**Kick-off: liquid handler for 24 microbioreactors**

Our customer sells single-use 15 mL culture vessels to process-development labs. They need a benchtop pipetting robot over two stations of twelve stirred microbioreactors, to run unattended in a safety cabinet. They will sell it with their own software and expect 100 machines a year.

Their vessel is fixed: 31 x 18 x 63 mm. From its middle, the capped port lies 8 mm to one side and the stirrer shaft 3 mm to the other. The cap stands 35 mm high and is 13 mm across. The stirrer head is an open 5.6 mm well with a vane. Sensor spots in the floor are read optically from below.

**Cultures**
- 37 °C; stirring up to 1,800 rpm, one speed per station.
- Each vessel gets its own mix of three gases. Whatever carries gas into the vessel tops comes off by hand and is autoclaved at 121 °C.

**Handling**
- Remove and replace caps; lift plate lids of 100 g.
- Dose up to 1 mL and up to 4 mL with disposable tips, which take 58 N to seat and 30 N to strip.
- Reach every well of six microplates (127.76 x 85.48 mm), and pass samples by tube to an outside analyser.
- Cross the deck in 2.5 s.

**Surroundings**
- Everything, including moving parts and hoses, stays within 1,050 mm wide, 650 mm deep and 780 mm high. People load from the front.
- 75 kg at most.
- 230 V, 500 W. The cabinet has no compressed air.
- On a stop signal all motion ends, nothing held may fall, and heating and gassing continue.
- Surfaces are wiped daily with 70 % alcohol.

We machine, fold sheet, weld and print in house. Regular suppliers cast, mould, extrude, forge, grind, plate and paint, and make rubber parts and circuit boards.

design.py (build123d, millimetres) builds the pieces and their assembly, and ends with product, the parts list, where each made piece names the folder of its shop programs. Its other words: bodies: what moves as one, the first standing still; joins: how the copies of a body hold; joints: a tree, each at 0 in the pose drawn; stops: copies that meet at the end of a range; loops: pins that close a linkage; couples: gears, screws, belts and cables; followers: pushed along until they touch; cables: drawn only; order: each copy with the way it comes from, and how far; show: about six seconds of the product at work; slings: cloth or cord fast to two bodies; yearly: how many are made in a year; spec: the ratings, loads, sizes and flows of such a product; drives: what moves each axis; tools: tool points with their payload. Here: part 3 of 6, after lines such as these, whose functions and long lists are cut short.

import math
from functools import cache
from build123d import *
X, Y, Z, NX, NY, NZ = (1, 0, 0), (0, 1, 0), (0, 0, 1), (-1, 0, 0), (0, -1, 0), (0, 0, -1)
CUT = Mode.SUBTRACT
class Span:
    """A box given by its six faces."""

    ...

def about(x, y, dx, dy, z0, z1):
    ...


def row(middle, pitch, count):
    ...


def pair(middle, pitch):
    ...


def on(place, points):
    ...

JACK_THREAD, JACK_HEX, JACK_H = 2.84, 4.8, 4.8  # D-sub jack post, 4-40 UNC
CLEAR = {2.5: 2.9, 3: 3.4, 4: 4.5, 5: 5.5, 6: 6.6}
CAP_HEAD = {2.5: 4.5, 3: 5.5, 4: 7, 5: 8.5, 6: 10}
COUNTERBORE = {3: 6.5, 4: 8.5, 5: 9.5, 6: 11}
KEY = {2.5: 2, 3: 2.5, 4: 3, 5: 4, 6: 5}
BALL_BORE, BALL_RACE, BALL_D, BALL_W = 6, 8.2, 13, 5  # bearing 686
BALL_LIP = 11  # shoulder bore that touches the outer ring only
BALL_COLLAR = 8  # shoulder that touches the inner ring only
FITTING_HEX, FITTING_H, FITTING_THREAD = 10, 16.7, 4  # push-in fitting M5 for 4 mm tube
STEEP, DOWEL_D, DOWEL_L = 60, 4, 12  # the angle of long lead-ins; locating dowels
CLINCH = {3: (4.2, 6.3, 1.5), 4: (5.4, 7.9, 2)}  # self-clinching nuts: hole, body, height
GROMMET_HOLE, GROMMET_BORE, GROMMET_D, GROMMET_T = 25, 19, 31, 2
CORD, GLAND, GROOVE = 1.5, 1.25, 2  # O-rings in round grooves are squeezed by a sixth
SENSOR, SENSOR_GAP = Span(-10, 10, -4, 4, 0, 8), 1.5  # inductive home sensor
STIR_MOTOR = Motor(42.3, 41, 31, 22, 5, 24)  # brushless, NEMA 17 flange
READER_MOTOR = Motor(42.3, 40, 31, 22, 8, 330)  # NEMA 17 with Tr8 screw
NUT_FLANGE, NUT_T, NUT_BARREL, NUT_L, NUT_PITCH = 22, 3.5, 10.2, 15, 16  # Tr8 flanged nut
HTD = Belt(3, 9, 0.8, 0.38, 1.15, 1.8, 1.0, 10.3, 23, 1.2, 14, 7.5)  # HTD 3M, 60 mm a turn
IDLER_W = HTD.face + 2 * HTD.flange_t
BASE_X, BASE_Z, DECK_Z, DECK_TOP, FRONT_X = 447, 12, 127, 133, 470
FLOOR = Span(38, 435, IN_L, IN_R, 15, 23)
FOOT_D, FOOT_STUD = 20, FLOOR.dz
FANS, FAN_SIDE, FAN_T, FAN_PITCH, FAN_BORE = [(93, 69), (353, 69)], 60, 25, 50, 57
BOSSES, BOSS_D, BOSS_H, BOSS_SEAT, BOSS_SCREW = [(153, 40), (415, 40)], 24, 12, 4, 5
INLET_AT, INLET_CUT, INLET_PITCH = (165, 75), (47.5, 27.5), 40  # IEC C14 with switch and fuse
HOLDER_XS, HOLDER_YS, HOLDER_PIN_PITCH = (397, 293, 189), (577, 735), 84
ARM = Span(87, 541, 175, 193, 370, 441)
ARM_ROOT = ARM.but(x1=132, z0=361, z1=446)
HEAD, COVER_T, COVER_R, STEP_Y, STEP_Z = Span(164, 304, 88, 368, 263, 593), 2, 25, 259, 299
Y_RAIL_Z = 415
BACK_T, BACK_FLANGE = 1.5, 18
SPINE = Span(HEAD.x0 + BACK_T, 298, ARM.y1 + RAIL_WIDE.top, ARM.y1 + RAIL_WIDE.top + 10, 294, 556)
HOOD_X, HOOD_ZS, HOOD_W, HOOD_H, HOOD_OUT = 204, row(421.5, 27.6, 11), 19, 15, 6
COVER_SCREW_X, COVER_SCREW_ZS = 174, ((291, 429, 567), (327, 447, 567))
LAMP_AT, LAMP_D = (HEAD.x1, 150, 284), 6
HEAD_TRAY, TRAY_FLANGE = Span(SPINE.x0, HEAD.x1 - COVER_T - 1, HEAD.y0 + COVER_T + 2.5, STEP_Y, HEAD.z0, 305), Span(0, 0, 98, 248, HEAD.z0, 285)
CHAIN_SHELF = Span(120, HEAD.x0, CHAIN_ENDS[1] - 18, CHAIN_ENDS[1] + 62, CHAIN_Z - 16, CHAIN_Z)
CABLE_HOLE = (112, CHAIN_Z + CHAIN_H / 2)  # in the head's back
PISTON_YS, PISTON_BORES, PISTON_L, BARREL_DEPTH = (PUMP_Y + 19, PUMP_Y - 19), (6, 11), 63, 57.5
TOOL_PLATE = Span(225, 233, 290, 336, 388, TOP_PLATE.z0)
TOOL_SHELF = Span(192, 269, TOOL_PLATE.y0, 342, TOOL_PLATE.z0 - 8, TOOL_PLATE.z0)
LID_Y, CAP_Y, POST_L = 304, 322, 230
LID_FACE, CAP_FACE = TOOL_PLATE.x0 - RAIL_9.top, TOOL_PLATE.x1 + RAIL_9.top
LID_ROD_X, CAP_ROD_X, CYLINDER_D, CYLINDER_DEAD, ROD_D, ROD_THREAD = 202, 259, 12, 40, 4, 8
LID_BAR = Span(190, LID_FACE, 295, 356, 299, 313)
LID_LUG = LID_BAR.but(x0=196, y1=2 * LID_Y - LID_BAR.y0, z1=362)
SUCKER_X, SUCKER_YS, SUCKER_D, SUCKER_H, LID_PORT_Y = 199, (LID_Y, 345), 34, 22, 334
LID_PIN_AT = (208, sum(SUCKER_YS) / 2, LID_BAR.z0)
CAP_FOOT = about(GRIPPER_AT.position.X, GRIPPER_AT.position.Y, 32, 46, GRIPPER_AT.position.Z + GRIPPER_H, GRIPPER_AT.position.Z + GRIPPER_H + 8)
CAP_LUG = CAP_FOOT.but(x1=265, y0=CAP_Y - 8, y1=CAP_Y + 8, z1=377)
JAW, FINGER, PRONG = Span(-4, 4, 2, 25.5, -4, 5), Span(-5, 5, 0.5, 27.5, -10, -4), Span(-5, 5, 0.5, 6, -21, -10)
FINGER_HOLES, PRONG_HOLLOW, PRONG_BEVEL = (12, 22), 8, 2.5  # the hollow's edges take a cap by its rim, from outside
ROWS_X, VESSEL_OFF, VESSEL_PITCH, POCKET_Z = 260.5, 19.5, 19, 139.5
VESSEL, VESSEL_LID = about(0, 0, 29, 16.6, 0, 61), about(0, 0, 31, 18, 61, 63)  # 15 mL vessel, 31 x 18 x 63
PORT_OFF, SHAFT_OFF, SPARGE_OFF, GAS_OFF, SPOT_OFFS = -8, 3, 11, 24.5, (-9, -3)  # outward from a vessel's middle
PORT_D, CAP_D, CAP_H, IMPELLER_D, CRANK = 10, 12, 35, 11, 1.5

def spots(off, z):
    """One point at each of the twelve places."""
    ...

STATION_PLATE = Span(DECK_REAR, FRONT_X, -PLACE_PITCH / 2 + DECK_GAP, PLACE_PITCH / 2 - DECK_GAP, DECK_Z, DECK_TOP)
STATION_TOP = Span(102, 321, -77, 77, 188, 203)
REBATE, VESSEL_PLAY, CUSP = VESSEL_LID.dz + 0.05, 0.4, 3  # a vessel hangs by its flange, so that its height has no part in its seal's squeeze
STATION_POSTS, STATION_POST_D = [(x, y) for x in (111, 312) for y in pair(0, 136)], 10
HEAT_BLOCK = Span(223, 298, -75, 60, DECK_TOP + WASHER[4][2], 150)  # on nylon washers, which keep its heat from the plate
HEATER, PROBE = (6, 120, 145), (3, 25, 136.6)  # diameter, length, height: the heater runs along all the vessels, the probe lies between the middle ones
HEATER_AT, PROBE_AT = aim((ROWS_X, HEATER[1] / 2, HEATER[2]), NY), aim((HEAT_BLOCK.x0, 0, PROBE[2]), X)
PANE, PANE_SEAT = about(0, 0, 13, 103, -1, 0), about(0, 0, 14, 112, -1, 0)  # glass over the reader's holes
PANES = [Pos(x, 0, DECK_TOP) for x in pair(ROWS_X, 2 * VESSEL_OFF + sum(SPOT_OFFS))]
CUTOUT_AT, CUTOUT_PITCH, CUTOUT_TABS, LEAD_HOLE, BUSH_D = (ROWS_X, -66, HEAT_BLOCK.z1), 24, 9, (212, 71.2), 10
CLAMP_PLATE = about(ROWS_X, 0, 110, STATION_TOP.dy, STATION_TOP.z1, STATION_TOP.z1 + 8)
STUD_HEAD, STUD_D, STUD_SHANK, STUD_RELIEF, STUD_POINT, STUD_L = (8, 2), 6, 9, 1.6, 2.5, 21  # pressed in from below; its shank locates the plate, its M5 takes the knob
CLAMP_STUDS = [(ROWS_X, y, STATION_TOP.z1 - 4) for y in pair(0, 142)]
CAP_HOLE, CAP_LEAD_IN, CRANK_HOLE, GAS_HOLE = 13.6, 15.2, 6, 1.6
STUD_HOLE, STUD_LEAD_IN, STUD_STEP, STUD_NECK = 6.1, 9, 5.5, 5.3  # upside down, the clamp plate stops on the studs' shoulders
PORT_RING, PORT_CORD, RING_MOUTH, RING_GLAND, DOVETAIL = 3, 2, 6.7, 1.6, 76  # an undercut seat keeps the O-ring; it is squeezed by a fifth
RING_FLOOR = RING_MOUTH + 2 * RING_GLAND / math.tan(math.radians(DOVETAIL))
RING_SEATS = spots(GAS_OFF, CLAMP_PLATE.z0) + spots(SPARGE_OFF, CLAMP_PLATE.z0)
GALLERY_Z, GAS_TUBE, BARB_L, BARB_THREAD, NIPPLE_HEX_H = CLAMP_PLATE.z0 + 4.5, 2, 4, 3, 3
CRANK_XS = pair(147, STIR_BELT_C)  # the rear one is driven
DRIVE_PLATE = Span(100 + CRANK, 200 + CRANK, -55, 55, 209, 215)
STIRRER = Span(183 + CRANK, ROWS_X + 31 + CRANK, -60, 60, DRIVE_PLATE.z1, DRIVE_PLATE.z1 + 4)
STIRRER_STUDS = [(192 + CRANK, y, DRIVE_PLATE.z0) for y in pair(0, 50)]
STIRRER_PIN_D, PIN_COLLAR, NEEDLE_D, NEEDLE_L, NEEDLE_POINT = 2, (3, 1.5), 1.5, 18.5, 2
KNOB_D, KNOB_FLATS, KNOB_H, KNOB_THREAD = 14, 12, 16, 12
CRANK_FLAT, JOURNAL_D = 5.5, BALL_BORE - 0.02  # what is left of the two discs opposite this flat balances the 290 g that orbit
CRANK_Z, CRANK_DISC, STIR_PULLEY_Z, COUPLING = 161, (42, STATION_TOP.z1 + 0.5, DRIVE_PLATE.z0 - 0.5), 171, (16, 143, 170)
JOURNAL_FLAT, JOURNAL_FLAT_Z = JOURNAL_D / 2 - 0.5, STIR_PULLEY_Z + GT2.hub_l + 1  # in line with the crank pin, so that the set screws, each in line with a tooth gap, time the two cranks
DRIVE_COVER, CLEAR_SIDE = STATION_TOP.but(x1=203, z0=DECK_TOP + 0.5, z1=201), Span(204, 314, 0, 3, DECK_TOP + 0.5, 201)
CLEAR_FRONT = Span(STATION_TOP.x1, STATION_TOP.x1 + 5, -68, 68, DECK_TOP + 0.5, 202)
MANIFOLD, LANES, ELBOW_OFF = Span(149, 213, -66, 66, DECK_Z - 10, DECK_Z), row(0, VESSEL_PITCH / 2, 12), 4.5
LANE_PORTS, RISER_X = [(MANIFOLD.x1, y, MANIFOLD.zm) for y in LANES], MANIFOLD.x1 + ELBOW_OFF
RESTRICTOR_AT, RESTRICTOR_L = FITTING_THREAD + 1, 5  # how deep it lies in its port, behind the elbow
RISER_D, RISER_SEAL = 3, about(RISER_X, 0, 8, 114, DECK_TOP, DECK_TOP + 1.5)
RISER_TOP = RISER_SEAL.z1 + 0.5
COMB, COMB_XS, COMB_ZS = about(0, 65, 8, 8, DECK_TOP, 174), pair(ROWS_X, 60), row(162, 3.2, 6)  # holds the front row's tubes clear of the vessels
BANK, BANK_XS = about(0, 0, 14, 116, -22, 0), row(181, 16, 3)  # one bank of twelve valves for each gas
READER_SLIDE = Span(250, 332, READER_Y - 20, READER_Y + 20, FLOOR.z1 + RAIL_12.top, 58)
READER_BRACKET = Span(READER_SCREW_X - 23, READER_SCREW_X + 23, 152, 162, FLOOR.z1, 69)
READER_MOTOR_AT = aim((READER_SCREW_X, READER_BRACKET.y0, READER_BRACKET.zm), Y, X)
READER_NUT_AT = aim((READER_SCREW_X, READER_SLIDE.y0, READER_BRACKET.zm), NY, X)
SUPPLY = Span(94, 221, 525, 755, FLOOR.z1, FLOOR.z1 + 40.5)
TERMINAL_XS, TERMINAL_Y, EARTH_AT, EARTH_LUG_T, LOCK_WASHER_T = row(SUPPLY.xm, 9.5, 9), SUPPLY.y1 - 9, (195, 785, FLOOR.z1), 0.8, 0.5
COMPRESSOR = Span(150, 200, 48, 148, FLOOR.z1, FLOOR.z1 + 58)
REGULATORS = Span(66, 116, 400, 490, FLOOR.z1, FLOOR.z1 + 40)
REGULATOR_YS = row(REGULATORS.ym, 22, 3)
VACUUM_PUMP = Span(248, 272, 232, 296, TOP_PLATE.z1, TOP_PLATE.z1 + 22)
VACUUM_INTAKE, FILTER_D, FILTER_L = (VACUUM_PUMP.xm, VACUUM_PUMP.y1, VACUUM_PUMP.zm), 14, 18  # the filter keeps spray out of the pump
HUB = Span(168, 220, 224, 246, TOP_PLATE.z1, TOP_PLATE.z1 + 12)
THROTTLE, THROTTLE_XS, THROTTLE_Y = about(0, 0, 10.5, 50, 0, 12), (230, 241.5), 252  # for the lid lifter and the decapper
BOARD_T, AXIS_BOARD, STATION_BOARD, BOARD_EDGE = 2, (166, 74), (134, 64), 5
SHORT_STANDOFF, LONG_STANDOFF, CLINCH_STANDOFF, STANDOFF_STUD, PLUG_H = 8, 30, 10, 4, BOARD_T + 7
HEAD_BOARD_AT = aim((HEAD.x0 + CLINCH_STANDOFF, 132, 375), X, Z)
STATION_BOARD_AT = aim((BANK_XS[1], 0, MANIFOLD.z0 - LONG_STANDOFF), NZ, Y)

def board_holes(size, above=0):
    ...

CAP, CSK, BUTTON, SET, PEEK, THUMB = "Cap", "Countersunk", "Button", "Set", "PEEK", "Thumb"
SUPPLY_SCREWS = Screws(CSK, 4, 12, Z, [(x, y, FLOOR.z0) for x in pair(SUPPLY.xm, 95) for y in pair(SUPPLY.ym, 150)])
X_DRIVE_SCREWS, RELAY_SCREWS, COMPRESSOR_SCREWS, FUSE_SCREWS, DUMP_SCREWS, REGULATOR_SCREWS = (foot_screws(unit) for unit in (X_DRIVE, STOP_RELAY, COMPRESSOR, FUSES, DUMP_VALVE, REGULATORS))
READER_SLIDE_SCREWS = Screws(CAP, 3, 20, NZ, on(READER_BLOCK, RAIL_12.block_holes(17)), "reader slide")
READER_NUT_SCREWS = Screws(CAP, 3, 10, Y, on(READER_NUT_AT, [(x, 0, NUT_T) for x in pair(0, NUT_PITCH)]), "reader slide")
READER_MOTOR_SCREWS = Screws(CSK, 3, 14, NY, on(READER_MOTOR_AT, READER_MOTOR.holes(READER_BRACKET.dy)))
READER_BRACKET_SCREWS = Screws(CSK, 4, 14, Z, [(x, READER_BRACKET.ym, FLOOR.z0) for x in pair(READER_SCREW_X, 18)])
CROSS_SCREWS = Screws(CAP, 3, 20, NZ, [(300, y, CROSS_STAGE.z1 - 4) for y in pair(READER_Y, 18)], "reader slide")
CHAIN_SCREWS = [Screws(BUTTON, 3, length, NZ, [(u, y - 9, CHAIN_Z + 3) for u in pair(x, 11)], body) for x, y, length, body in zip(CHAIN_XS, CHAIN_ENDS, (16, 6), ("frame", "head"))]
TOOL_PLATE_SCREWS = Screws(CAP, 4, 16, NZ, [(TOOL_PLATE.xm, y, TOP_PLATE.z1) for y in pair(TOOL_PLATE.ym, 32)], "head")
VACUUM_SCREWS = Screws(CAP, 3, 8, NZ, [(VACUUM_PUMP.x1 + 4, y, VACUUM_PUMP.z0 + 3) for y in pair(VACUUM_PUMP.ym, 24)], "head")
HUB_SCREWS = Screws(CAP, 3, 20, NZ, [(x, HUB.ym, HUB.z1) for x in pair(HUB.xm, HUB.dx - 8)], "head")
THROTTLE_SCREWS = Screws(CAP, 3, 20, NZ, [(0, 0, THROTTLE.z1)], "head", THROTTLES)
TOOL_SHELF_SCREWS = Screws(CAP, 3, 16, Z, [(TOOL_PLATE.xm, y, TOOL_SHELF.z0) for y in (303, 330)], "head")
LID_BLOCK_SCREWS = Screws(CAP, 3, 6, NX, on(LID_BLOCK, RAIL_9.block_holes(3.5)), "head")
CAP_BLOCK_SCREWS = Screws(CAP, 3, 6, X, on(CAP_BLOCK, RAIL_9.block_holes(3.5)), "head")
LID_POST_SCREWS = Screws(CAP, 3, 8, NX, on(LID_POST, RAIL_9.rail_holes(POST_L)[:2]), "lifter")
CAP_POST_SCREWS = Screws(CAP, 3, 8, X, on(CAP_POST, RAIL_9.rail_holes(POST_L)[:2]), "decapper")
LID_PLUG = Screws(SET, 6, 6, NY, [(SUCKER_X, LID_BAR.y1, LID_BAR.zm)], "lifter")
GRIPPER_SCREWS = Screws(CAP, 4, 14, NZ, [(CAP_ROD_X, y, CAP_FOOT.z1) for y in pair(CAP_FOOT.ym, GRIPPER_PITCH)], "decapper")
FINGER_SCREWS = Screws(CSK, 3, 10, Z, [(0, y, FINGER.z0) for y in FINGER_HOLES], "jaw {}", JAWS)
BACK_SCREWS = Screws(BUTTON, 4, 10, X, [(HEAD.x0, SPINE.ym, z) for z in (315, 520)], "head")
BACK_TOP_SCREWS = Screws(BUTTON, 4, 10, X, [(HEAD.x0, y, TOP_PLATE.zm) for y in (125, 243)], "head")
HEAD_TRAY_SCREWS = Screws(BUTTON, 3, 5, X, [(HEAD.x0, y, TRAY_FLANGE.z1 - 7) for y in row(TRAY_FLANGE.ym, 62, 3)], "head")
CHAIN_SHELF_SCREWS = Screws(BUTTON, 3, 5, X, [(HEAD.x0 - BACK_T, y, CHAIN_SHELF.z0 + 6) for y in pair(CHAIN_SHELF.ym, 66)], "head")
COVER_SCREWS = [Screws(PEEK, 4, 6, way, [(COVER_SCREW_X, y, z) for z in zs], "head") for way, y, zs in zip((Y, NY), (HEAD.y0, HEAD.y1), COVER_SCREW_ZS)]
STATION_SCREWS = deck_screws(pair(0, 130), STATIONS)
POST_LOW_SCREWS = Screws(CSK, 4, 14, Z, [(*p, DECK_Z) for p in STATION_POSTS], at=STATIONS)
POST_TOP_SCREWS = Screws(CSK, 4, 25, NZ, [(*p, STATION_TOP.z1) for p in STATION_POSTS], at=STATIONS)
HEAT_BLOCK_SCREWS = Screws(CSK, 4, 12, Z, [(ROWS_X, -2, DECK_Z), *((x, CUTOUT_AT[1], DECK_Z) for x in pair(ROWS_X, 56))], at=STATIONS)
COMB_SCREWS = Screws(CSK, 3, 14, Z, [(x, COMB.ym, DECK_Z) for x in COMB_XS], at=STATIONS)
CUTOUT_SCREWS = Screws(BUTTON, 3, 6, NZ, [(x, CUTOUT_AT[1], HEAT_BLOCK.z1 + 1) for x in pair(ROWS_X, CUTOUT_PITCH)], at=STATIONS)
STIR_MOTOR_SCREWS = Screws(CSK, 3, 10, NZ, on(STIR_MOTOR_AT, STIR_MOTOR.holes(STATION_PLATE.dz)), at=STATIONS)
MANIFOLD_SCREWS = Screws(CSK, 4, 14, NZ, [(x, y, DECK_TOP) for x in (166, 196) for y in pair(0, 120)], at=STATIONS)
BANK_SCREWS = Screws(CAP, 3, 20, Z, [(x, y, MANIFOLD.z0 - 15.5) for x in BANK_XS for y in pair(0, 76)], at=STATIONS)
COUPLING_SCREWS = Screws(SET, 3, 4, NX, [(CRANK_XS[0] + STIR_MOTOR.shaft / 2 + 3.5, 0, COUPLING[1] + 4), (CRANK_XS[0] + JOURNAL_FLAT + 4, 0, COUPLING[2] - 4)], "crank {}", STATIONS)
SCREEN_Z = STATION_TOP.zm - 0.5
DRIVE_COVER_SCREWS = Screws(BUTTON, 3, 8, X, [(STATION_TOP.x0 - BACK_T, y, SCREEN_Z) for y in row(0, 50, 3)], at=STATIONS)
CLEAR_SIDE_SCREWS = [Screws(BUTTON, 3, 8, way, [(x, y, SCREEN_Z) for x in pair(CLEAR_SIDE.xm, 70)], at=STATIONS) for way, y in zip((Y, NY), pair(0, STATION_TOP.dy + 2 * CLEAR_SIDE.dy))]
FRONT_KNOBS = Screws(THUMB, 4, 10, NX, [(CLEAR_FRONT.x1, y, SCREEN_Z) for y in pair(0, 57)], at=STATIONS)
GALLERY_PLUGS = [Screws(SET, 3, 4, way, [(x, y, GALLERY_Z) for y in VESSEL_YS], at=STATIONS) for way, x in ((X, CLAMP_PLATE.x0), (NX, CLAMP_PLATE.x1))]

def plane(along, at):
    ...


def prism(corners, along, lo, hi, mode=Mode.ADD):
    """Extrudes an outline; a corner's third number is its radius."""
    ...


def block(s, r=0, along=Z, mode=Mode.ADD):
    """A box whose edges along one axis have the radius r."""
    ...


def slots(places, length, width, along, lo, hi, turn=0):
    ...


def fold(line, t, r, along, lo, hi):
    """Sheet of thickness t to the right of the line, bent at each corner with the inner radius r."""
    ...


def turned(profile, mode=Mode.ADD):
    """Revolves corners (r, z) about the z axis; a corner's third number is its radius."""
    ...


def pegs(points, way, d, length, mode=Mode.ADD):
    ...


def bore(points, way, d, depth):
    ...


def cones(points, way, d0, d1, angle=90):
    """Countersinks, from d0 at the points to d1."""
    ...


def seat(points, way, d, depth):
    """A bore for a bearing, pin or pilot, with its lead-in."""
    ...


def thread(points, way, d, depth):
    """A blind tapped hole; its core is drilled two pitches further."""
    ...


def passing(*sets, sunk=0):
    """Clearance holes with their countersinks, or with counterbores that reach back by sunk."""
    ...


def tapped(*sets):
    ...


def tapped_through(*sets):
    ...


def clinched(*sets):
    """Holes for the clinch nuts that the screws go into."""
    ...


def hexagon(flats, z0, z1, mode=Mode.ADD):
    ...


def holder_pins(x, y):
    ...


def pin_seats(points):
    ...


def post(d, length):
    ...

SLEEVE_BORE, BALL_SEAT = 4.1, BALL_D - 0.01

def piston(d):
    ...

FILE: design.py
def make_small_piston():
    return piston(PISTON_BORES[0])


def make_large_piston():
    return piston(PISTON_BORES[1])


def make_tool_plate():
    with BuildPart() as p:
        block(TOOL_PLATE)
        passing(LID_BLOCK_SCREWS, CAP_BLOCK_SCREWS, sunk=TOOL_PLATE.dx)
        tapped(TOOL_PLATE_SCREWS, TOOL_SHELF_SCREWS)
    return p.part


def make_tool_shelf():
    s = TOOL_SHELF
    with BuildPart() as p:
        block(s, 4)
        block(s.but(x0=LID_FACE - 2, x1=TOOL_PLATE.x0 - 1, y0=s.y0 - 5, y1=LID_Y + 8), 3.5, Z, CUT)  # the posts come in sideways
        block(s.but(x0=TOOL_PLATE.x1 + 1, x1=CAP_FACE + 2, y0=s.y0 - 5, y1=CAP_Y + 8), 3.5, Z, CUT)
        bore([(LID_ROD_X, LID_Y, s.z0), (CAP_ROD_X, CAP_Y, s.z0)], Z, 8, s.dz)
        passing(TOOL_SHELF_SCREWS)
    return p.part


def make_lifter_bar():
    b = LID_BAR
    with BuildPart() as p:
        block(b)
        lug = LID_LUG
        prism([(lug.y0, b.z0), (b.y1, b.z0), (b.y1, b.z1), (lug.y1, b.z1, 3.5), (lug.y1, lug.z1), (lug.y0, lug.z1)], X, lug.x0, lug.x1)
        bore([(SUCKER_X, b.y1, b.zm)], NY, 5, b.y1 - LID_Y + 4)  # vacuum gallery
        bore(LID_PLUG.points, NY, LID_PLUG.d, LID_PLUG.length + 1.5)
        for points, way in (([(SUCKER_X, y, b.z0) for y in SUCKER_YS], Z), ([(SUCKER_X, LID_PORT_Y, b.z1)], NZ)):
            bore(points, way, 4.2, b.dz / 2)
            bore(points, way, 5, FITTING_THREAD + 0.5)
        bore([LID_PIN_AT], Z, 5, b.dz)
        thread([(LID_ROD_X, LID_Y, LID_LUG.z1)], NZ, ROD_D, ROD_THREAD + 1)
        tapped(LID_POST_SCREWS)
    return p.part


def make_decapper_foot():
    with BuildPart() as p:
        block(CAP_FOOT, 3)
        block(CAP_LUG)
        passing(GRIPPER_SCREWS)
        thread([(CAP_ROD_X, CAP_Y, CAP_LUG.z1)], NZ, ROD_D, ROD_THREAD + 1)
        tapped(CAP_POST_SCREWS)
    return p.part


def make_finger():
    s, bevel = PRONG, PRONG_BEVEL
    with BuildPart() as p:
        block(FINGER)
        prism([(s.x0, s.y0), (s.x1, s.y0), (s.x1, s.y1 - bevel), (s.x1 - bevel, s.y1), (s.x0 + bevel, s.y1), (s.x0, s.y1 - bevel)], Z, s.z0, s.z1)
        bore([(0, 0, s.z0)], Z, PRONG_HOLLOW, s.dz)
        passing(FINGER_SCREWS)
    return p.part


def hood_opening(grow):
    half = HOOD_W / 2 + 1.4 * grow
    with BuildSketch() as outline:
        with BuildLine():
            Bezier((-half, -grow), (0, 2 * HOOD_H + 3 * grow), (half, -grow))
            Line((half, -grow), (-half, -grow))
        make_face()
    return [plane(Y, HEAD.y0) * Pos(HOOD_X, z) * outline.sketch for z in HOOD_ZS]


def make_head_cover():
    h = HEAD
    with BuildPart() as p:
        fold([(h.x0, h.y1), (h.x1, h.y1), (h.x1, h.y0), (h.x0, h.y0)], COVER_T, COVER_R - COVER_T, Z, h.z0, h.z1)
        prism([(STEP_Y - 8, h.z0 - 1), (STEP_Y - 8, h.z0), (STEP_Y, h.z0, 4), (STEP_Y, STEP_Z, 4), (h.y1 + 1, STEP_Z), (h.y1 + 1, h.z0 - 1)], X, h.x0 - 1, h.x1 + 1, CUT)
        left, right, low, step, high = ARM.y0 - 2, ARM.y1 + 15, ARM.z0 - 3, Y_RAIL_Z - 25, ARM.z1 + 3
        prism([(left, low, 1), (ARM.y1 + 3, low, 1), (ARM.y1 + 3, step, 1), (right, step, 1), (right, high, 1), (left, high, 1)], X, h.xm, h.x1, CUT)
        bore([LAMP_AT], NX, LAMP_D + 0.3, COVER_T)
        for opening in hood_opening(1.1):
            extrude(opening, COVER_T, dir=Y, mode=CUT)
        for zs, y in zip(COVER_SCREW_ZS, (h.y0, h.y1 - COVER_T)):  # it slides off forward under the loosened screws
            slots([(h.x0, z) for z in zs], 2 * (COVER_SCREW_X - h.x0) + CLEAR[4], CLEAR[4], Y, y, y + COVER_T)
    return p.part


def make_louvre_strip():
    r = ((HOOD_W / 2) ** 2 + HOOD_OUT**2) / (2 * HOOD_OUT)  # of a paraboloid's base; its axis stands behind the cover's face
    behind = r - HOOD_OUT
    high = HOOD_H / (1 - (behind / r) ** 2)
    inside, wall, domes = HEAD.y0 + COVER_T, 1.4, []
    for less, depth in ((0, 0.3), (wall, COVER_T + 3)):
        with BuildPart() as dome:
            with BuildSketch(Plane.XZ):
                with BuildLine():
                    Bezier((r - less, 0), ((r - less) / 2, high - less), (0, high - less))
                    Polyline((0, high - less), (0, 0), (r - less, 0))
                make_face()
            revolve(axis=Axis.Z)
            block(Span(-HOOD_W, HOOD_W, -2 * r, depth - behind, 0, high), mode=Mode.INTERSECT)
        domes.append(dome.part)
    with BuildPart() as p:
        block(Span(*pair(HOOD_X, HOOD_W + 12), inside, inside + 2, HOOD_ZS[0] - 6, HOOD_ZS[-1] + HOOD_H + 6), 3, Y)
        for opening in hood_opening(0.8):
            extrude(opening, COVER_T, dir=Y)
        with Locations(*[(HOOD_X, HEAD.y0 + behind, z) for z in HOOD_ZS]):
            add(domes[0])
            add(domes[1], mode=CUT)
    return p.part


def make_head_back():
    h, left, right = HEAD, HEAD.y0 + COVER_T, HEAD.y1 - COVER_T
    with BuildPart() as p:
        fold([(h.x0 + BACK_FLANGE, left), (h.x0, left), (h.x0, right), (h.x0 + BACK_FLANGE, right)], BACK_T, BACK_T, Z, h.z0, h.z1)
        prism([(STEP_Y, h.z0 - 1), (STEP_Y, STEP_Z, 4), (h.y1, STEP_Z), (h.y1, h.z0 - 1)], X, h.x0 - 1, h.xm, CUT)
        block(Span(h.x0, SPINE.x0, ARM.y0 - 3, SPINE.y0 - 1, ARM_ROOT.z0 - 3, ARM_ROOT.z1 + 3), 2, X, CUT)
        bore([(h.x0, *CABLE_HOLE)], X, GROMMET_HOLE, BACK_T)
        bore(on(HEAD_BOARD_AT, board_holes(AXIS_BOARD, -CLINCH_STANDOFF)), X, CLINCH[3][0], BACK_T)
        passing(BACK_SCREWS, BACK_TOP_SCREWS, HEAD_TRAY_SCREWS)
        clinched(CHAIN_SHELF_SCREWS, *COVER_SCREWS)
    return p.part


def make_head_tray():
    s, f = HEAD_TRAY, TRAY_FLANGE
    with BuildPart() as p:
        fold([(s.y1, s.z1), (s.y1, s.z0), (s.y0, s.z0)], BACK_T, 4, X, s.x0 + 4.5, s.x1)
        fold([(s.x0 + 10, s.z0), (s.x0, s.z0), (s.x0, f.z1)], BACK_T, BACK_T, Y, f.y0, f.y1)
        fillet(p.edges().filter_by(Axis.Z).group_by(Axis.X)[-1].sort_by(Axis.Y)[0], COVER_R - COVER_T)
        with BuildSketch(plane(Z, s.z0)):  # perforation
            with Locations((s.xm - 2, s.ym - 1)):
                with GridLocations(9, 9, 12, 16):
                    Circle(2.2)
        extrude(amount=BACK_T, mode=CUT)
        clinched(HEAD_TRAY_SCREWS)
    return p.part


def make_chain_shelf():
    s = CHAIN_SHELF
    with BuildPart() as p:
        fold([(s.x0, s.z1), (s.x1, s.z1), (s.x1, s.z0)], BACK_T, BACK_T, Y, s.y0, s.y1)
        fillet(p.edges().filter_by(Axis.Z).group_by(Axis.X)[0], 15)
        passing(CHAIN_SHELF_SCREWS)
        clinched(CHAIN_SCREWS[1])
    return p.part


# ================================================================ culture station
def make_station_plate():
    s = STATION_PLATE
    with BuildPart() as p:
        block(s)
        passing(STATION_SCREWS, POST_LOW_SCREWS, HEAT_BLOCK_SCREWS, COMB_SCREWS, STIR_MOTOR_SCREWS, MANIFOLD_SCREWS)
        seat([(CRANK_XS[0], 0, s.z0)], Z, STIR_MOTOR.pilot + 0.1, s.dz)
        bore([point for off in SPOT_OFFS for point in spots(off, s.z0)], Z, 4.5, s.dz)  # the reader looks through these
        for x, y, z in (place.position for place in PANES):
            block(about(x, y, PANE_SEAT.dx, PANE_SEAT.dy, z - PANE_SEAT.dz, z), 4, Z, CUT)
        bore([(RISER_X, y, s.z0) for y in LANES], Z, 3.6, s.dz)
        bore([(*LEAD_HOLE, s.z0)], Z, BUSH_D, s.dz)
        pin_seats(holder_pins(HOLDER_XS[0], 0))
    return p.part


def make_riser_seal():
    s = RISER_SEAL
    with BuildPart() as p:
        block(s, 2)
        bore([(RISER_X, y, s.z0) for y in LANES], Z, RISER_D - 0.2, s.dz)
    return p.part


def make_tube_comb():
    s = COMB
    with BuildPart() as p:
        block(s)
        bore([(s.x0, s.ym, z) for z in COMB_ZS], X, GAS_TUBE + 0.2, s.dx)
        thread([(0, s.ym, s.z0)], Z, COMB_SCREWS.d, 9)
    return p.part


def vessel_pockets(low, high):
    for x, y, z in spots(0, low):
        block(about(x, y, VESSEL.dx + VESSEL_PLAY, VESSEL.dy + VESSEL_PLAY, z, high), 4, Z, CUT)

def make_heat_block():
    s = HEAT_BLOCK
    with BuildPart() as p:
        block(s, 3)
        vessel_pockets(POCKET_Z, s.z1)
        bore([point for off in SPOT_OFFS for point in spots(off, s.z0)], Z, 4.5, s.dz)
        bore([(ROWS_X, s.y1, HEATER[2])], NY, HEATER[0] + 0.05, s.dy)
        bore([PROBE_AT.position], X, PROBE[0] + 0.05, PROBE[1] + 1.5)
        tapped(HEAT_BLOCK_SCREWS, CUTOUT_SCREWS)
    return p.part


STATION_POST_H = STATION_TOP.z0 - DECK_TOP


def make_station_post():
    return post(STATION_POST_D, STATION_POST_H)


def make_station_top():
    s = STATION_TOP
    with BuildPart() as p:
        block(s, 6)
        for x in pair(ROWS_X, 2 * VESSEL_OFF):
            block(about(x, 0, VESSEL_LID.dx + VESSEL_PLAY, 5 * VESSEL_PITCH + VESSEL_LID.dy + VESSEL_PLAY, s.z1 - REBATE, s.z1), 4, Z, CUT)
            block(about(x, 0, VESSEL.dx + VESSEL_PLAY - 2 * CUSP, 5 * VESSEL_PITCH, s.z0, s.z1), mode=CUT)
        vessel_pockets(s.z0, s.z1)
        bore(spots(GAS_OFF, s.z0), Z, GAS_HOLE, s.dz)
        thread(spots(GAS_OFF, s.z0), Z, 3, BARB_THREAD + 1)
        bore([(x, 0, s.z0) for x in CRANK_XS], Z, BALL_LIP, s.dz)
        seat([(x, 0, s.z1) for x in CRANK_XS], NZ, BALL_SEAT, 2 * BALL_W)
        passing(POST_TOP_SCREWS)
        bore(CLAMP_STUDS, Z, STUD_D, s.dz)
        bore(CLAMP_STUDS, NZ, STUD_HEAD[0] + 0.5, s.dz)
        tapped(DRIVE_COVER_SCREWS, *CLEAR_SIDE_SCREWS, FRONT_KNOBS)
    return p.part


STUD_R, STUD_THREAD = STUD_D / 2 + 0.01, (STUD_SHANK + STUD_RELIEF, STUD_L - STUD_POINT)
STUD_PROFILE = [(STUD_HEAD[0] / 2, -STUD_HEAD[1]), (STUD_HEAD[0] / 2, 0), (STUD_R, 0), (STUD_R, STUD_SHANK - 0.5), (2.5, STUD_SHANK), (2.5, STUD_THREAD[1]), (1, STUD_L)]
STUD_CORE = 3.9


def make_guide_stud():
    with BuildPart() as p:
        turned([(0, -STUD_HEAD[1]), *STUD_PROFILE, (0, STUD_L)])
        turned([(STUD_CORE / 2, STUD_SHANK), (STUD_D, STUD_SHANK), (STUD_D, STUD_THREAD[0]), (STUD_CORE / 2, STUD_THREAD[0])], CUT)
    return p.part


def make_clamp_plate():
    s = CLAMP_PLATE
    studs = [(x, y, s.z0) for x, y, _ in CLAMP_STUDS]
    with BuildPart() as p:
        block(s, 5)
        bore(spots(PORT_OFF, s.z0), Z, CAP_HOLE, s.dz)
        for z, way in ((s.z0, Z), (s.z1, NZ)):  # it slides over the caps' rims, on and off
            cones(spots(PORT_OFF, z), way, CAP_LEAD_IN, CAP_HOLE, STEEP)
        bore(spots(SHAFT_OFF, s.z0), Z, CRANK_HOLE, s.dz)
        bore(studs, Z, STUD_NECK, s.dz)
        bore(studs, Z, STUD_HOLE, STUD_STEP)
        cones(studs, Z, STUD_LEAD_IN, STUD_HOLE, STEEP)
        for plugs in GALLERY_PLUGS:  # a plugged gallery leads from each port of the station's top to its vessel's sparge tube
            tapped(plugs)
            bore(plugs.points, plugs.way, 2.5, s.dx / 2 - VESSEL_OFF - SPARGE_OFF + 1)
        bore(RING_SEATS, Z, GAS_HOLE, GALLERY_Z - s.z0)
        with Locations(*RING_SEATS):
            Cone(RING_MOUTH / 2, RING_FLOOR / 2, RING_GLAND, align=(Align.CENTER, Align.CENTER, Align.MIN), mode=CUT)
    return p.part


CRANK_PROFILE = [(JOURNAL_D / 2 - 0.4, CRANK_Z), (JOURNAL_D / 2, CRANK_Z + 0.4), (JOURNAL_D / 2, STATION_TOP.z1), (BALL_COLLAR / 2, STATION_TOP.z1), (BALL_COLLAR / 2, CRANK_DISC[1]), (CRANK_DISC[0] / 2, CRANK_DISC[1])]
CRANK_TOP, CRANK_BEVEL = DRIVE_PLATE.z0 + BALL_W - 0.1, 0.4


def make_crankshaft():
    with BuildPart() as p:
        turned([(0, CRANK_Z), *CRANK_PROFILE, (CRANK_DISC[0] / 2, CRANK_DISC[2]), (0, CRANK_DISC[2])])
        block(Span(CRANK_FLAT, CRANK_DISC[0], -CRANK_DISC[0], CRANK_DISC[0], CRANK_DISC[1], CRANK_DISC[2]), mode=CUT)
        pegs([(CRANK, 0, CRANK_DISC[2])], Z, BALL_COLLAR, DRIVE_PLATE.z0 - CRANK_DISC[2])
        pegs([(CRANK, 0, DRIVE_PLATE.z0)], Z, JOURNAL_D, CRANK_TOP - DRIVE_PLATE.z0)
        chamfer(p.edges().group_by(Axis.Z)[-1], CRANK_BEVEL)
        block(Span(JOURNAL_FLAT, JOURNAL_D, -JOURNAL_D, JOURNAL_D, CRANK_Z, JOURNAL_FLAT_Z), mode=CUT)
        thread([(CRANK, 0, CRANK_TOP)], NZ, 3, 6.3)
    return p.part


def make_drive_plate():
    s = DRIVE_PLATE
    with BuildPart() as p:
        block(s, 6)
        bore([(x + CRANK, 0, s.z0) for x in CRANK_XS], Z, BALL_LIP, s.dz)
        seat([(x + CRANK, 0, s.z0) for x in CRANK_XS], Z, BALL_SEAT, BALL_W)
        seat(STIRRER_STUDS, Z, STUD_D, s.dz)
    return p.part


def stirrer_pins(z):
    return [(x + CRANK, y, z) for x, y, _ in spots(SHAFT_OFF, z)]


def make_stirrer_plate():
    s, middle, stem = STIRRER, ROWS_X + CRANK, 36
    neck = 2 * middle - s.x1
    with BuildPart() as p:
        half = [(s.x0, stem, 5), (neck, stem, 15), (neck, s.y1, 6), (s.x1, s.y1, 6)]
        prism(half + [(x, -y, r) for x, y, r in half[::-1]], Z, s.z0, s.z1)
        block(about(middle, 0, 39.6, 112, s.z0, s.z1), 3.5, Z, CUT)  # window for the caps
        seat(stirrer_pins(s.z0), Z, STIRRER_PIN_D + 0.02, s.dz)
        seat([(x, y, s.z0) for x, y, _ in STIRRER_STUDS], Z, STUD_HOLE, s.dz)
    return p.part


PIN_TOP = STIRRER.dz - 0.2
NEEDLE_PROFILE = [(0.2, -NEEDLE_L), (NEEDLE_D / 2, NEEDLE_POINT - NEEDLE_L), (NEEDLE_D / 2, -PIN_COLLAR[1]), (PIN_COLLAR[0] / 2, -PIN_COLLAR[1])]
SHANK_PROFILE = [(PIN_COLLAR[0] / 2, 0), (STIRRER_PIN_D / 2, 0), (STIRRER_PIN_D / 2, PIN_TOP - 0.3), (STIRRER_PIN_D / 2 - 0.3, PIN_TOP)]


def make_stirrer_pin():
    with BuildPart() as p:
        turned([(0, -NEEDLE_L), *NEEDLE_PROFILE, *SHANK_PROFILE, (0, PIN_TOP)])
    return p.part


KNOB_PROFILE = [(KNOB_D / 2 - 0.5, 0), (KNOB_D / 2, 0.5), (KNOB_D / 2, KNOB_H - 1.5), (KNOB_D / 2 - 1.5, KNOB_H)]


def make_knob():
    with BuildPart() as p:
        turned([(0, 0), *KNOB_PROFILE, (0, KNOB_H)])
        with BuildSketch(plane(Z, KNOB_H / 3)):  # four flats for the fingers
            Circle(KNOB_D)
            Rectangle(KNOB_FLATS, KNOB_FLATS, mode=CUT)
        extrude(amount=KNOB_H, mode=CUT)
        thread([(0, 0, 0)], Z, 5, KNOB_THREAD)
    return p.part


def make_drive_cover():
    s, t = DRIVE_COVER, BACK_T
    with BuildPart() as p:
        fold([(s.x1, s.y0 - t), (s.x0 - t, s.y0 - t), (s.x0 - t, s.y1 + t), (s.x1, s.y1 + t)], t, t, Z, s.z0, s.z1)
        passing(DRIVE_COVER_SCREWS)
    return p.part


def make_clear_side():
    with BuildPart() as p:
        block(CLEAR_SIDE, 2, Y)
        bore([(x, 0, SCREEN_Z) for x, _, _ in CLEAR_SIDE_SCREWS[0].points], Y, CLEAR[3], CLEAR_SIDE.dy)
    return p.part


def make_clear_front():
    s = CLEAR_FRONT
    with BuildPart() as p:
        prism([(s.y0, s.z0), (s.y1, s.z0), (s.y1, s.z1, 12), (s.y0, s.z1, 12)], X, s.x0, s.x1)
        passing(FRONT_KNOBS)
    return p.part


def make_manifold():
    s = MANIFOLD
    with BuildPart() as p:
        block(s, 2)
        bore(LANE_PORTS, NX, 4.2, s.x1 - BANK_XS[0] + 1)  # each gallery mixes three gases for one vessel
        thread(LANE_PORTS, NX, 5, RESTRICTOR_AT + RESTRICTOR_L + 1.5)
        bore([(x, y, s.z0) for x in BANK_XS for y in LANES], Z, GAS_HOLE, s.dz / 2)
        tapped_through(MANIFOLD_SCREWS)
        tapped(BANK_SCREWS)
        thread(on(STATION_BOARD_AT, board_holes(STATION_BOARD, -LONG_STANDOFF)), Z, 3, STANDOFF_STUD + 1)
    return p.part


# ================================================================ reader and boards
def make_reader_slide():
    with BuildPart() as p:
        block(READER_SLIDE, 2)
        bore(on(READER_NUT_AT, [(0, 0, 0)]), Y, NUT_BARREL + 0.1, READER_SLIDE.dy)
        passing(READER_SLIDE_SCREWS, sunk=READER_SLIDE.dz)
        tapped(READER_NUT_SCREWS, CROSS_SCREWS)
    return p.part


def make_reader_bracket():
    with BuildPart() as p:
        block(READER_BRACKET)
        seat(on(READER_MOTOR_AT, [(0, 0, 0)]), Y, READER_MOTOR.pilot + 0.1, READER_BRACKET.dy)
        passing(READER_MOTOR_SCREWS)
        tapped(READER_BRACKET_SCREWS)
    return p.part


def board(size):
    with BuildPart() as p:
        block(about(0, 0, *size, 0, BOARD_T))
        bore(board_holes(size), Z, 3.2, BOARD_T)
    return p.part


def make_axis_board():
    return board(AXIS_BOARD)


def make_station_board():
    return board(STATION_BOARD)


# ================================================================ bought parts
@cache
def make_screw(kind, d, length):
    r, tip = d / 2, 0.12 * d
    shank = [(0, -length), (r - tip, -length), (r, tip - length)]
    head, key, depth = {
        CAP: ([(r, 0), (CAP_HEAD[d] / 2, 0), (CAP_HEAD[d] / 2, 0.9 * d), (0.45 * CAP_HEAD[d], d)], KEY[d], 0.55 * d),
        CSK: ([(r, -0.62 * d), (1.12 * d, 0)], 0.64 * d, 0.44 * d),
        BUTTON: ([(r, 0), (0.95 * d, 0), (0.95 * d, 0.08 * d), (0.8 * d, 0.3 * d), (0.42 * d, 0.55 * d)], 0.64 * d, 0.35 * d),
        SET: ([(r, 0)], r, 1.5),
        PEEK: ([(r, 0), (d, 0), (d, d - 0.4), (d - 0.4, d)], 0, 0),
        THUMB: ([(r, 0), (2 * d, 0), (2 * d, 1.4 * d), (1.8 * d, 1.6 * d)], 0, 0),
    }[kind]
    top = head[-1][1]
    with BuildPart() as p:
        turned([*shank, *head, (0, top)])
        if key:
            hexagon(key, top - depth, top, CUT)
        if kind == PEEK:
            block(about(0, 0, 1.2, 3 * d, top - 1.5, top), mode=CUT)
        if kind == THUMB:
            with PolarLocations(2 * d + 0.3, 20):
                Cylinder(0.8, 4 * d, mode=CUT)
    return p.part


def make_pin(d, length):
    with BuildPart() as p:
        pegs([(0, 0, 0)], Z, d, length)
        chamfer(p.edges().filter_by(GeomType.CIRCLE), d / 10)
    return p.part


def make_jack_post():
    with BuildPart() as p:
        hexagon(JACK_HEX, 0, JACK_H)
        pegs([(0, 0, 0)], NZ, JACK_THREAD, JACK_H)
        bore([(0, 0, JACK_H)], NZ, JACK_THREAD, 4)
    return p.part


def make_boss_plug():
    d = COUNTERBORE[BOSS_SCREW]
    with BuildPart() as p:
        turned([(0, 0), (d / 2 - 1, 0), (d / 2 - 1, -2.5), (d / 2 - 0.3, -2.5), (d / 2 + 0.1, -2), (d / 2 + 0.1, 0), (d / 2 + 2, 0), (d / 2 + 1.5, 1.2), (0, 1.2)])
        block(about(0, 0, 5, 1.5, 0.6, 1.2), mode=CUT)
    return p.part


def make_restrictor():
    with BuildPart() as p:
        add(make_screw(SET, 5, RESTRICTOR_L))
        bore([(0, 0, 0)], NZ, 1, RESTRICTOR_L)
    return p.part


def make_nut(d, flats, high):
    with BuildPart() as p:
        hexagon(flats, 0, high)
        bore([(0, 0, 0)], Z, d, high)
    return p.part


def make_lock_nut():
    with BuildPart() as p:
        hexagon(7, 0, 3.2)
        turned([(0, 3.2), (3.3, 3.2), (2.8, 5), (0, 5)])
        bore([(0, 0, 0)], Z, 4, 5)
    return p.part


def make_clinch_nut(d):
    hole, body, high = CLINCH[d]
    with BuildPart() as p:
        turned([(d / 2, -0.9), (hole / 2, -0.9), (hole / 2, 0), (body / 2, 0), (body / 2, high), (d / 2, high)])
    return p.part


def make_ring(inner, outer, width=BALL_W):
    with BuildPart() as p:
        turned([(inner / 2, 0), (outer / 2, 0), (outer / 2, width), (inner / 2, width)])
    return p.part


def make_o_ring(inner, cord=CORD):
    with BuildPart() as p:
        Torus((inner + cord) / 2, cord / 2)
    return p.part


def make_standoff(length):
    with BuildPart() as p:
        hexagon(5.5, 0, length)
        pegs([(0, 0, 0)], NZ, 3, STANDOFF_STUD)
        bore([(0, 0, length)], NZ, 3, 6)
    return p.part


def make_foot():
    with BuildPart() as p:
        turned([(0, -FLOOR.z0), (FOOT_D / 2 - 1.6, -FLOOR.z0), (FOOT_D / 2, 0), (3, 0), (3, FOOT_STUD), (0, FOOT_STUD)])
    return p.part


def rail_section(g, play):
    w, waist, h = g.width / 2 + play, g.width / 2 - 0.1 * g.high + play, g.high
    half = [(w, 0), (w, 0.45 * h), (waist, 0.58 * h), (waist, 0.68 * h), (w, 0.8 * h), (w, h + play)]
    return half + [(-y, z) for y, z in half[::-1]]


def make_rail(g, length):
    with BuildPart() as p:
        prism(rail_section(g, 0), X, -length / 2, length / 2)
        bore(g.rail_holes(length), NZ, g.screw + 0.5, g.high)
        bore(g.rail_holes(length), Z, CAP_HEAD[g.screw] + 0.5, g.high)
    return p.part


def make_block(g):
    with BuildPart() as p:
        block(about(0, 0, 0.72 * g.length, g.across, g.gap, g.top))
        block(about(0, 0, g.length, g.across - 1, g.gap, g.top - 0.6))  # end caps and wipers
        prism(rail_section(g, 0.1), X, -g.length, g.length, CUT)
        bore(g.block_holes(), NZ, g.screw, g.deep)
    return p.part


def make_motor(m):
    with BuildPart() as p:
        block(about(0, 0, m.side, m.side, -m.length, 0))
        chamfer(p.edges().filter_by(Axis.Z), 4)
        pegs([(0, 0, 0)], Z, m.pilot, 1.8)
        z = -m.length
        for d, length in m.rear:  # brake, encoder
            pegs([(0, 0, z)], NZ, d, length)
            z -= length
        bore([(0, 0, 2)], NZ, m.shaft + 0.1, 22)
        bore(m.holes(), NZ, *((3, 4.5) if m.tapped else (4.6, 5)))
        if not m.tapped:
            for x, y, _ in m.holes():
                block(about(1.2 * x, 1.2 * y, 19, 19, -m.length, -5), mode=CUT)
    return p.part


def make_shaft(m):
    with BuildPart() as p:
        turned([(0, -19.9), (m.shaft / 2, -19.9), (m.shaft / 2, m.reach - 0.4), (m.shaft / 2 - 0.4, m.reach), (0, m.reach)])
        if m.reach < 30:
            block(Span(m.shaft / 2 - 0.5, m.shaft, -m.shaft, m.shaft, 4, m.reach), mode=CUT)
    return p.part


def make_lead_nut():
    with BuildPart() as p:
        turned([(4.05, NUT_T - NUT_L), (NUT_BARREL / 2, NUT_T - NUT_L), (NUT_BARREL / 2, 0), (NUT_FLANGE / 2, 0), (NUT_FLANGE / 2, NUT_T), (4.05, NUT_T)])
        bore([(x, 0, 0) for x in pair(0, NUT_PITCH)], Z, 3.5, NUT_T)
    return p.part


def toothed_wheel(b, low):
    """Teeth between two flanges, the lower of which starts at low."""
    crest, flange, z0, z1 = b.r - b.land - 0.03, b.flange_d / 2, low + b.flange_t, low + b.flange_t + b.face
    turned([(0, low), (flange + 0.01, low), (flange + 0.01, z0), (crest, z0), (crest, z1), (flange, z1), (flange, z1 + b.flange_t), (0, z1 + b.flange_t)])
    with BuildSketch(plane(Z, z0)) as gaps:
        with PolarLocations(crest, b.teeth):
            Polygon((-b.depth - 0.1, b.tip / 2 + 0.05), (-b.depth - 0.1, -b.tip / 2 - 0.05), (0.2, -b.root / 2 - 0.2), (0.2, b.root / 2 + 0.2), align=None)
    extrude(gaps.sketch, b.face, dir=Z, mode=CUT)


def make_pulley(b, shaft):
    with BuildPart() as p:
        pegs([(0, 0, 0)], Z, b.hub_d, b.hub_l)
        toothed_wheel(b, b.hub_l)
        bore([(0, 0, 0)], Z, shaft, 2 * b.middle)
        bore([(0, 0, b.hub_l / 2)], X, 3, b.hub_d)
    return p.part


def make_idler():
    with BuildPart() as p:
        toothed_wheel(HTD, 0)
        bore([(0, 0, 0)], Z, BALL_LIP, IDLER_W)
        seat([(0, 0, IDLER_W)], NZ, BALL_SEAT, 2 * BALL_W)
    return p.part


def make_belt(b, centres):
    def point(s, out):
        """s along the pitch line from the top of the first pulley, and so far outside it."""
        half = centres + math.pi * b.r
        side, s = (1, -1)[int(s // half) % 2], s % half
        turn = max(s - centres, 0) / b.r
        return centres / 2 + side * (min(s, centres) - centres / 2 + (b.r + out) * math.sin(turn)), side * (b.r + out) * math.cos(turn)

    tooth = [(-b.root / 2, 0), (-b.tip / 2, b.depth), (b.tip / 2, b.depth), (b.root / 2, 0)]
    inside = [point(k * b.pitch + centres % b.pitch + u, -b.land - depth) for k in range(round(2 * centres / b.pitch) + b.teeth) for u, depth in tooth]
    with BuildSketch() as loop:
        SlotCenterToCenter(centres, 2 * (b.r + b.backing))
    with BuildPart() as p:
        section = Face(loop.face().outer_wire().moved(Pos(centres / 2, 0)), [Wire.make_polygon(inside)])
        extrude(section.moved(Pos(0, 0, -b.width / 2)), b.width, dir=Z)
    return p.part


def make_coupling():
    d, z0, z1 = COUPLING
    with BuildPart() as p:
        pegs([(0, 0, z0)], Z, d, z1 - z0)
        bore([(0, 0, z0)], Z, STIR_MOTOR.shaft, z1 - z0)
        bore([(0, 0, z1)], NZ, BALL_BORE, z1 - CRANK_Z + 1)
        for z in row((z0 + z1) / 2, 2.5, 3):
            turned([(d / 2 - 2, z - 0.3), (d, z - 0.3), (d, z + 0.3), (d / 2 - 2, z + 0.3)], CUT)
        bore([(0, 0, z) for _, _, z in COUPLING_SCREWS.points], X, 3, d)
    return p.part


def make_fitting(tube=4):
    with BuildPart() as p:
        hexagon(FITTING_HEX, 0, 4)
        turned([(0, -FITTING_THREAD), (2.5, -FITTING_THREAD), (2.5, 1), (4.8, 1), (4.8, FITTING_H - 2.2), (3.4, FITTING_H - 2.2), (3.4, FITTING_H - 1), (4.5, FITTING_H - 1), (4.5, FITTING_H), (0, FITTING_H)])
        bore([(0, 0, FITTING_H)], NZ, tube + 0.1, 15)
        bore([(0, 0, FITTING_H)], NZ, 2.5, FITTING_H + FITTING_THREAD)
    return p.part


def make_drain_barb():
    with BuildPart() as p:
        hexagon(8, 0, 4)
        turned([(0, -FITTING_THREAD), (2.5, -FITTING_THREAD), (2.5, 4), (1.4, 4), (1.4, 9), (1.9, 9), (1.3, FITTING_H - 3), (0, FITTING_H - 3)])
        bore([(0, 0, -FITTING_THREAD)], Z, 2, FITTING_H + FITTING_THREAD)
    return p.part


def make_gas_elbow():
    reach = RISER_TOP - MANIFOLD.zm
    with BuildPart() as p:
        turned([(0, -FITTING_THREAD), (2.5, -FITTING_THREAD), (2.5, 0), (3.5, 0), (3.5, 2 * ELBOW_OFF - 1), (0, 2 * ELBOW_OFF - 1)])
        hexagon(7, 2 * ELBOW_OFF - 1, 2 * ELBOW_OFF + 0.5)
        pegs([(0, 0, ELBOW_OFF)], X, RISER_D, reach)
        pegs([(reach, 0, ELBOW_OFF)], X, GAS_HOLE, BARB_L)
        bore([(0, 0, -FITTING_THREAD)], Z, 2, FITTING_THREAD + ELBOW_OFF + 1)
        bore([(0, 0, ELBOW_OFF)], X, 0.9, reach + BARB_L)
    return p.part


def make_gas_nipple():
    with BuildPart() as p:
        hexagon(4.5, 0, NIPPLE_HEX_H)
        pegs([(0, 0, 0)], NZ, 3, BARB_THREAD)
        pegs([(0, 0, NIPPLE_HEX_H)], Z, GAS_HOLE, BARB_L)
        bore([(0, 0, -BARB_THREAD)], Z, 0.9, BARB_THREAD + NIPPLE_HEX_H + BARB_L)
    return p.part


def make_sensor():
    with BuildPart() as p:
        block(SENSOR, 1)
        with Locations((4, 0, SENSOR.z1)):
            CounterSinkHole(CLEAR[3] / 2, 2.24 * 1.5, counter_sink_angle=90)
    return p.part


def make_floor_unit(s, screws):
    """A boxed unit with a lug at each end."""
    with BuildPart() as p:
        block(s.but(z1=s.z0 + 3), 2)
        block(s.but(y0=s.y0 + 11, y1=s.y1 - 11), 3, Y)
        passing(screws)
    return p.part


def make_compressor():
    s = COMPRESSOR
    with BuildPart() as p:
        block(s.but(z1=s.z0 + 3), 2)
        block(s.but(y0=s.y0 + 11, y1=s.y0 + 42), 4, Y)
        pegs([(s.xm, s.y0 + 42, s.z0 + 21)], Y, 38, 46)
        pegs([(s.xm, s.y0 + 11, s.z1 + 17)], Y, 40, s.dy - 22)  # tank
        passing(COMPRESSOR_SCREWS)
    return p.part


def make_regulators():
    s = REGULATORS
    with BuildPart() as p:
        block(s.but(z1=s.z0 + 3), 2)
        for y in REGULATOR_YS:
            block(s.but(y0=y - 10.7, y1=y + 10.7), 3, Y)
        pegs([(s.xm - 12, y, s.z1) for y in REGULATOR_YS], Z, 16, 16)  # knobs
        passing(REGULATOR_SCREWS)
    return p.part


def make_hub():
    with BuildPart() as p:
        block(HUB, 2)
        passing(HUB_SCREWS)
    return p.part


def make_throttle():
    s = THROTTLE
    with BuildPart() as p:
        block(s.but(y0=-16, y1=16), 2, Y)
        pegs([(0, s.y0, s.zm)], Y, s.dx - 2, s.dy)
        pegs([(0, y, s.z1) for y in pair(0, 20)], Z, 8, 5)
        pegs([(0, y, s.z1) for y in pair(0, 20)], Z, 5, 11)  # a needle for each way
        passing(THROTTLE_SCREWS)
    return p.part


def make_wall_unit(s, screws, slices=1):
    with BuildPart() as p:
        block(s.but(x1=s.x0 + 3), 2, X)
        pitch = (s.dz - 22) / slices
        for z in row(s.zm, pitch, slices):
            block(s.but(z0=z - pitch / 2 + 0.3, z1=z + pitch / 2 - 0.3))
        passing(screws)
    return p.part


def make_vacuum_pump():
    s = VACUUM_PUMP
    with BuildPart() as p:
        block(s.but(y0=s.ym + 4), 3, Y)
        pegs([(s.xm, s.y0, s.zm)], Y, s.dz - 1, s.dy)
        block(s.but(x0=s.xm, x1=s.x1 + 8, y0=s.ym - 17, y1=s.ym + 17, z1=s.z0 + 3))
        passing(VACUUM_SCREWS)
        bore([VACUUM_INTAKE], NY, 5, FITTING_THREAD + 2)
    return p.part


def make_vacuum_filter():
    with BuildPart() as p:
        hexagon(FITTING_HEX, 0, 4)
        turned([(0, -FITTING_THREAD), (2.5, -FITTING_THREAD), (2.5, 4), (FILTER_D / 2, 4), (FILTER_D / 2, FILTER_L - 5), (4, FILTER_L - 4), (4, FILTER_L), (0, FILTER_L)])
        bore([(0, 0, FILTER_L)], NZ, 3.1, 8)
        bore([(0, 0, FILTER_L)], NZ, 2, FILTER_L + FITTING_THREAD)
    return p.part


def make_supply():
    s = SUPPLY
    with BuildPart() as p:
        block(s)
        block(s.but(y0=s.y1 - 17, z0=s.zm), mode=CUT)
        for x in TERMINAL_XS:
            block(about(x, TERMINAL_Y, 7, 9, s.zm, s.zm + 5))
        bore([(s.xm, s.y0 + 55, s.z1)], NZ, 60, 2)
        bore(SUPPLY_SCREWS.points, Z, 4, FLOOR.dz + 4.5)
    return p.part


def make_bush():
    with BuildPart() as p:
        turned([(4.2, -STATION_PLATE.dz), (BUSH_D / 2 + 0.1, -STATION_PLATE.dz), (BUSH_D / 2 + 0.1, 0), (5.75, 0), (5.75, 1), (4.2, 1, 0.6)])
    return p.part


def make_grommet():
    bore_r, hole_r, r, t = GROMMET_BORE / 2, GROMMET_HOLE / 2, GROMMET_D / 2, GROMMET_T
    with BuildPart() as p:
        turned([(bore_r, t, 0.4), (r, t, 0.8), (r, 0), (hole_r, 0), (hole_r, -t), (r, -t), (r, -2 * t, 0.8), (bore_r, -2 * t, 0.4)][::-1])
    return p.part


def make_lock_washer():
    with BuildPart() as p:
        turned([(2.15, 0), (4, 0), (4, LOCK_WASHER_T), (2.15, LOCK_WASHER_T)])
        with PolarLocations(4, 8):  # gaps between the teeth
            Box(2, 1.2, 2 * LOCK_WASHER_T, mode=CUT)
    return p.part


def make_earth_lug():
    with BuildPart() as p:
        pegs([(0, 0, 0)], Z, 8, EARTH_LUG_T)
        block(Span(-12, 0, -2, 2, 0, EARTH_LUG_T))
        bore([(0, 0, 0)], Z, 4.3, EARTH_LUG_T)
    return p.part


def make_fan():
    with BuildPart() as p:
        block(about(0, 0, FAN_SIDE, FAN_SIDE, 0, FAN_T), 4)
        bore([(0, 0, 0)], Z, FAN_BORE, FAN_T)
        bore([(x, y, 0) for x in pair(0, FAN_PITCH) for y in pair(0, FAN_PITCH)], Z, 4.3, FAN_T)
        pegs([(0, 0, 1)], Z, 28, FAN_T - 1)
        with Locations((0, 0, FAN_T - 1.5)):
            with PolarLocations(21, 3):
                Box(16.5, 3, 3)
        with Locations((0, 0, 11)):
            with PolarLocations(19, 7):
                Box(15, 16, 1.2, rotation=(50, 0, 0))
    return p.part

def make_inlet():
    with BuildPart() as p:
        prism([(-25.7, -15.5, 2), (-8, -15.5), (0, -28, 6), (8, -15.5), (25.7, -15.5, 2), (25.7, 15.5, 2), (8, 15.5), (0, 28, 6), (-8, 15.5), (-25.7, 15.5, 2)], Z, 0, 3)
        block(about(0, 0, INLET_CUT[0] - 0.4, INLET_CUT[1] - 0.4, -24, 0), 2)
        block(about(-13, 0, 16.5, 24, -13, 3), 2, Z, CUT)
        block(about(14, 0, 10, 15, 3, 6), 1)  # rocker
        block(about(1, 0, 6, 22, 2, 3), mode=CUT)  # fuse drawer
        for x, y in ((-11, -7), (-11, 7), (-15, 0)):
            block(about(x, y, 4, 2, -13, -1))
        bore([(0, y, 3) for y in pair(0, INLET_PITCH)], NZ, CLEAR[3], 3)
    return p.part
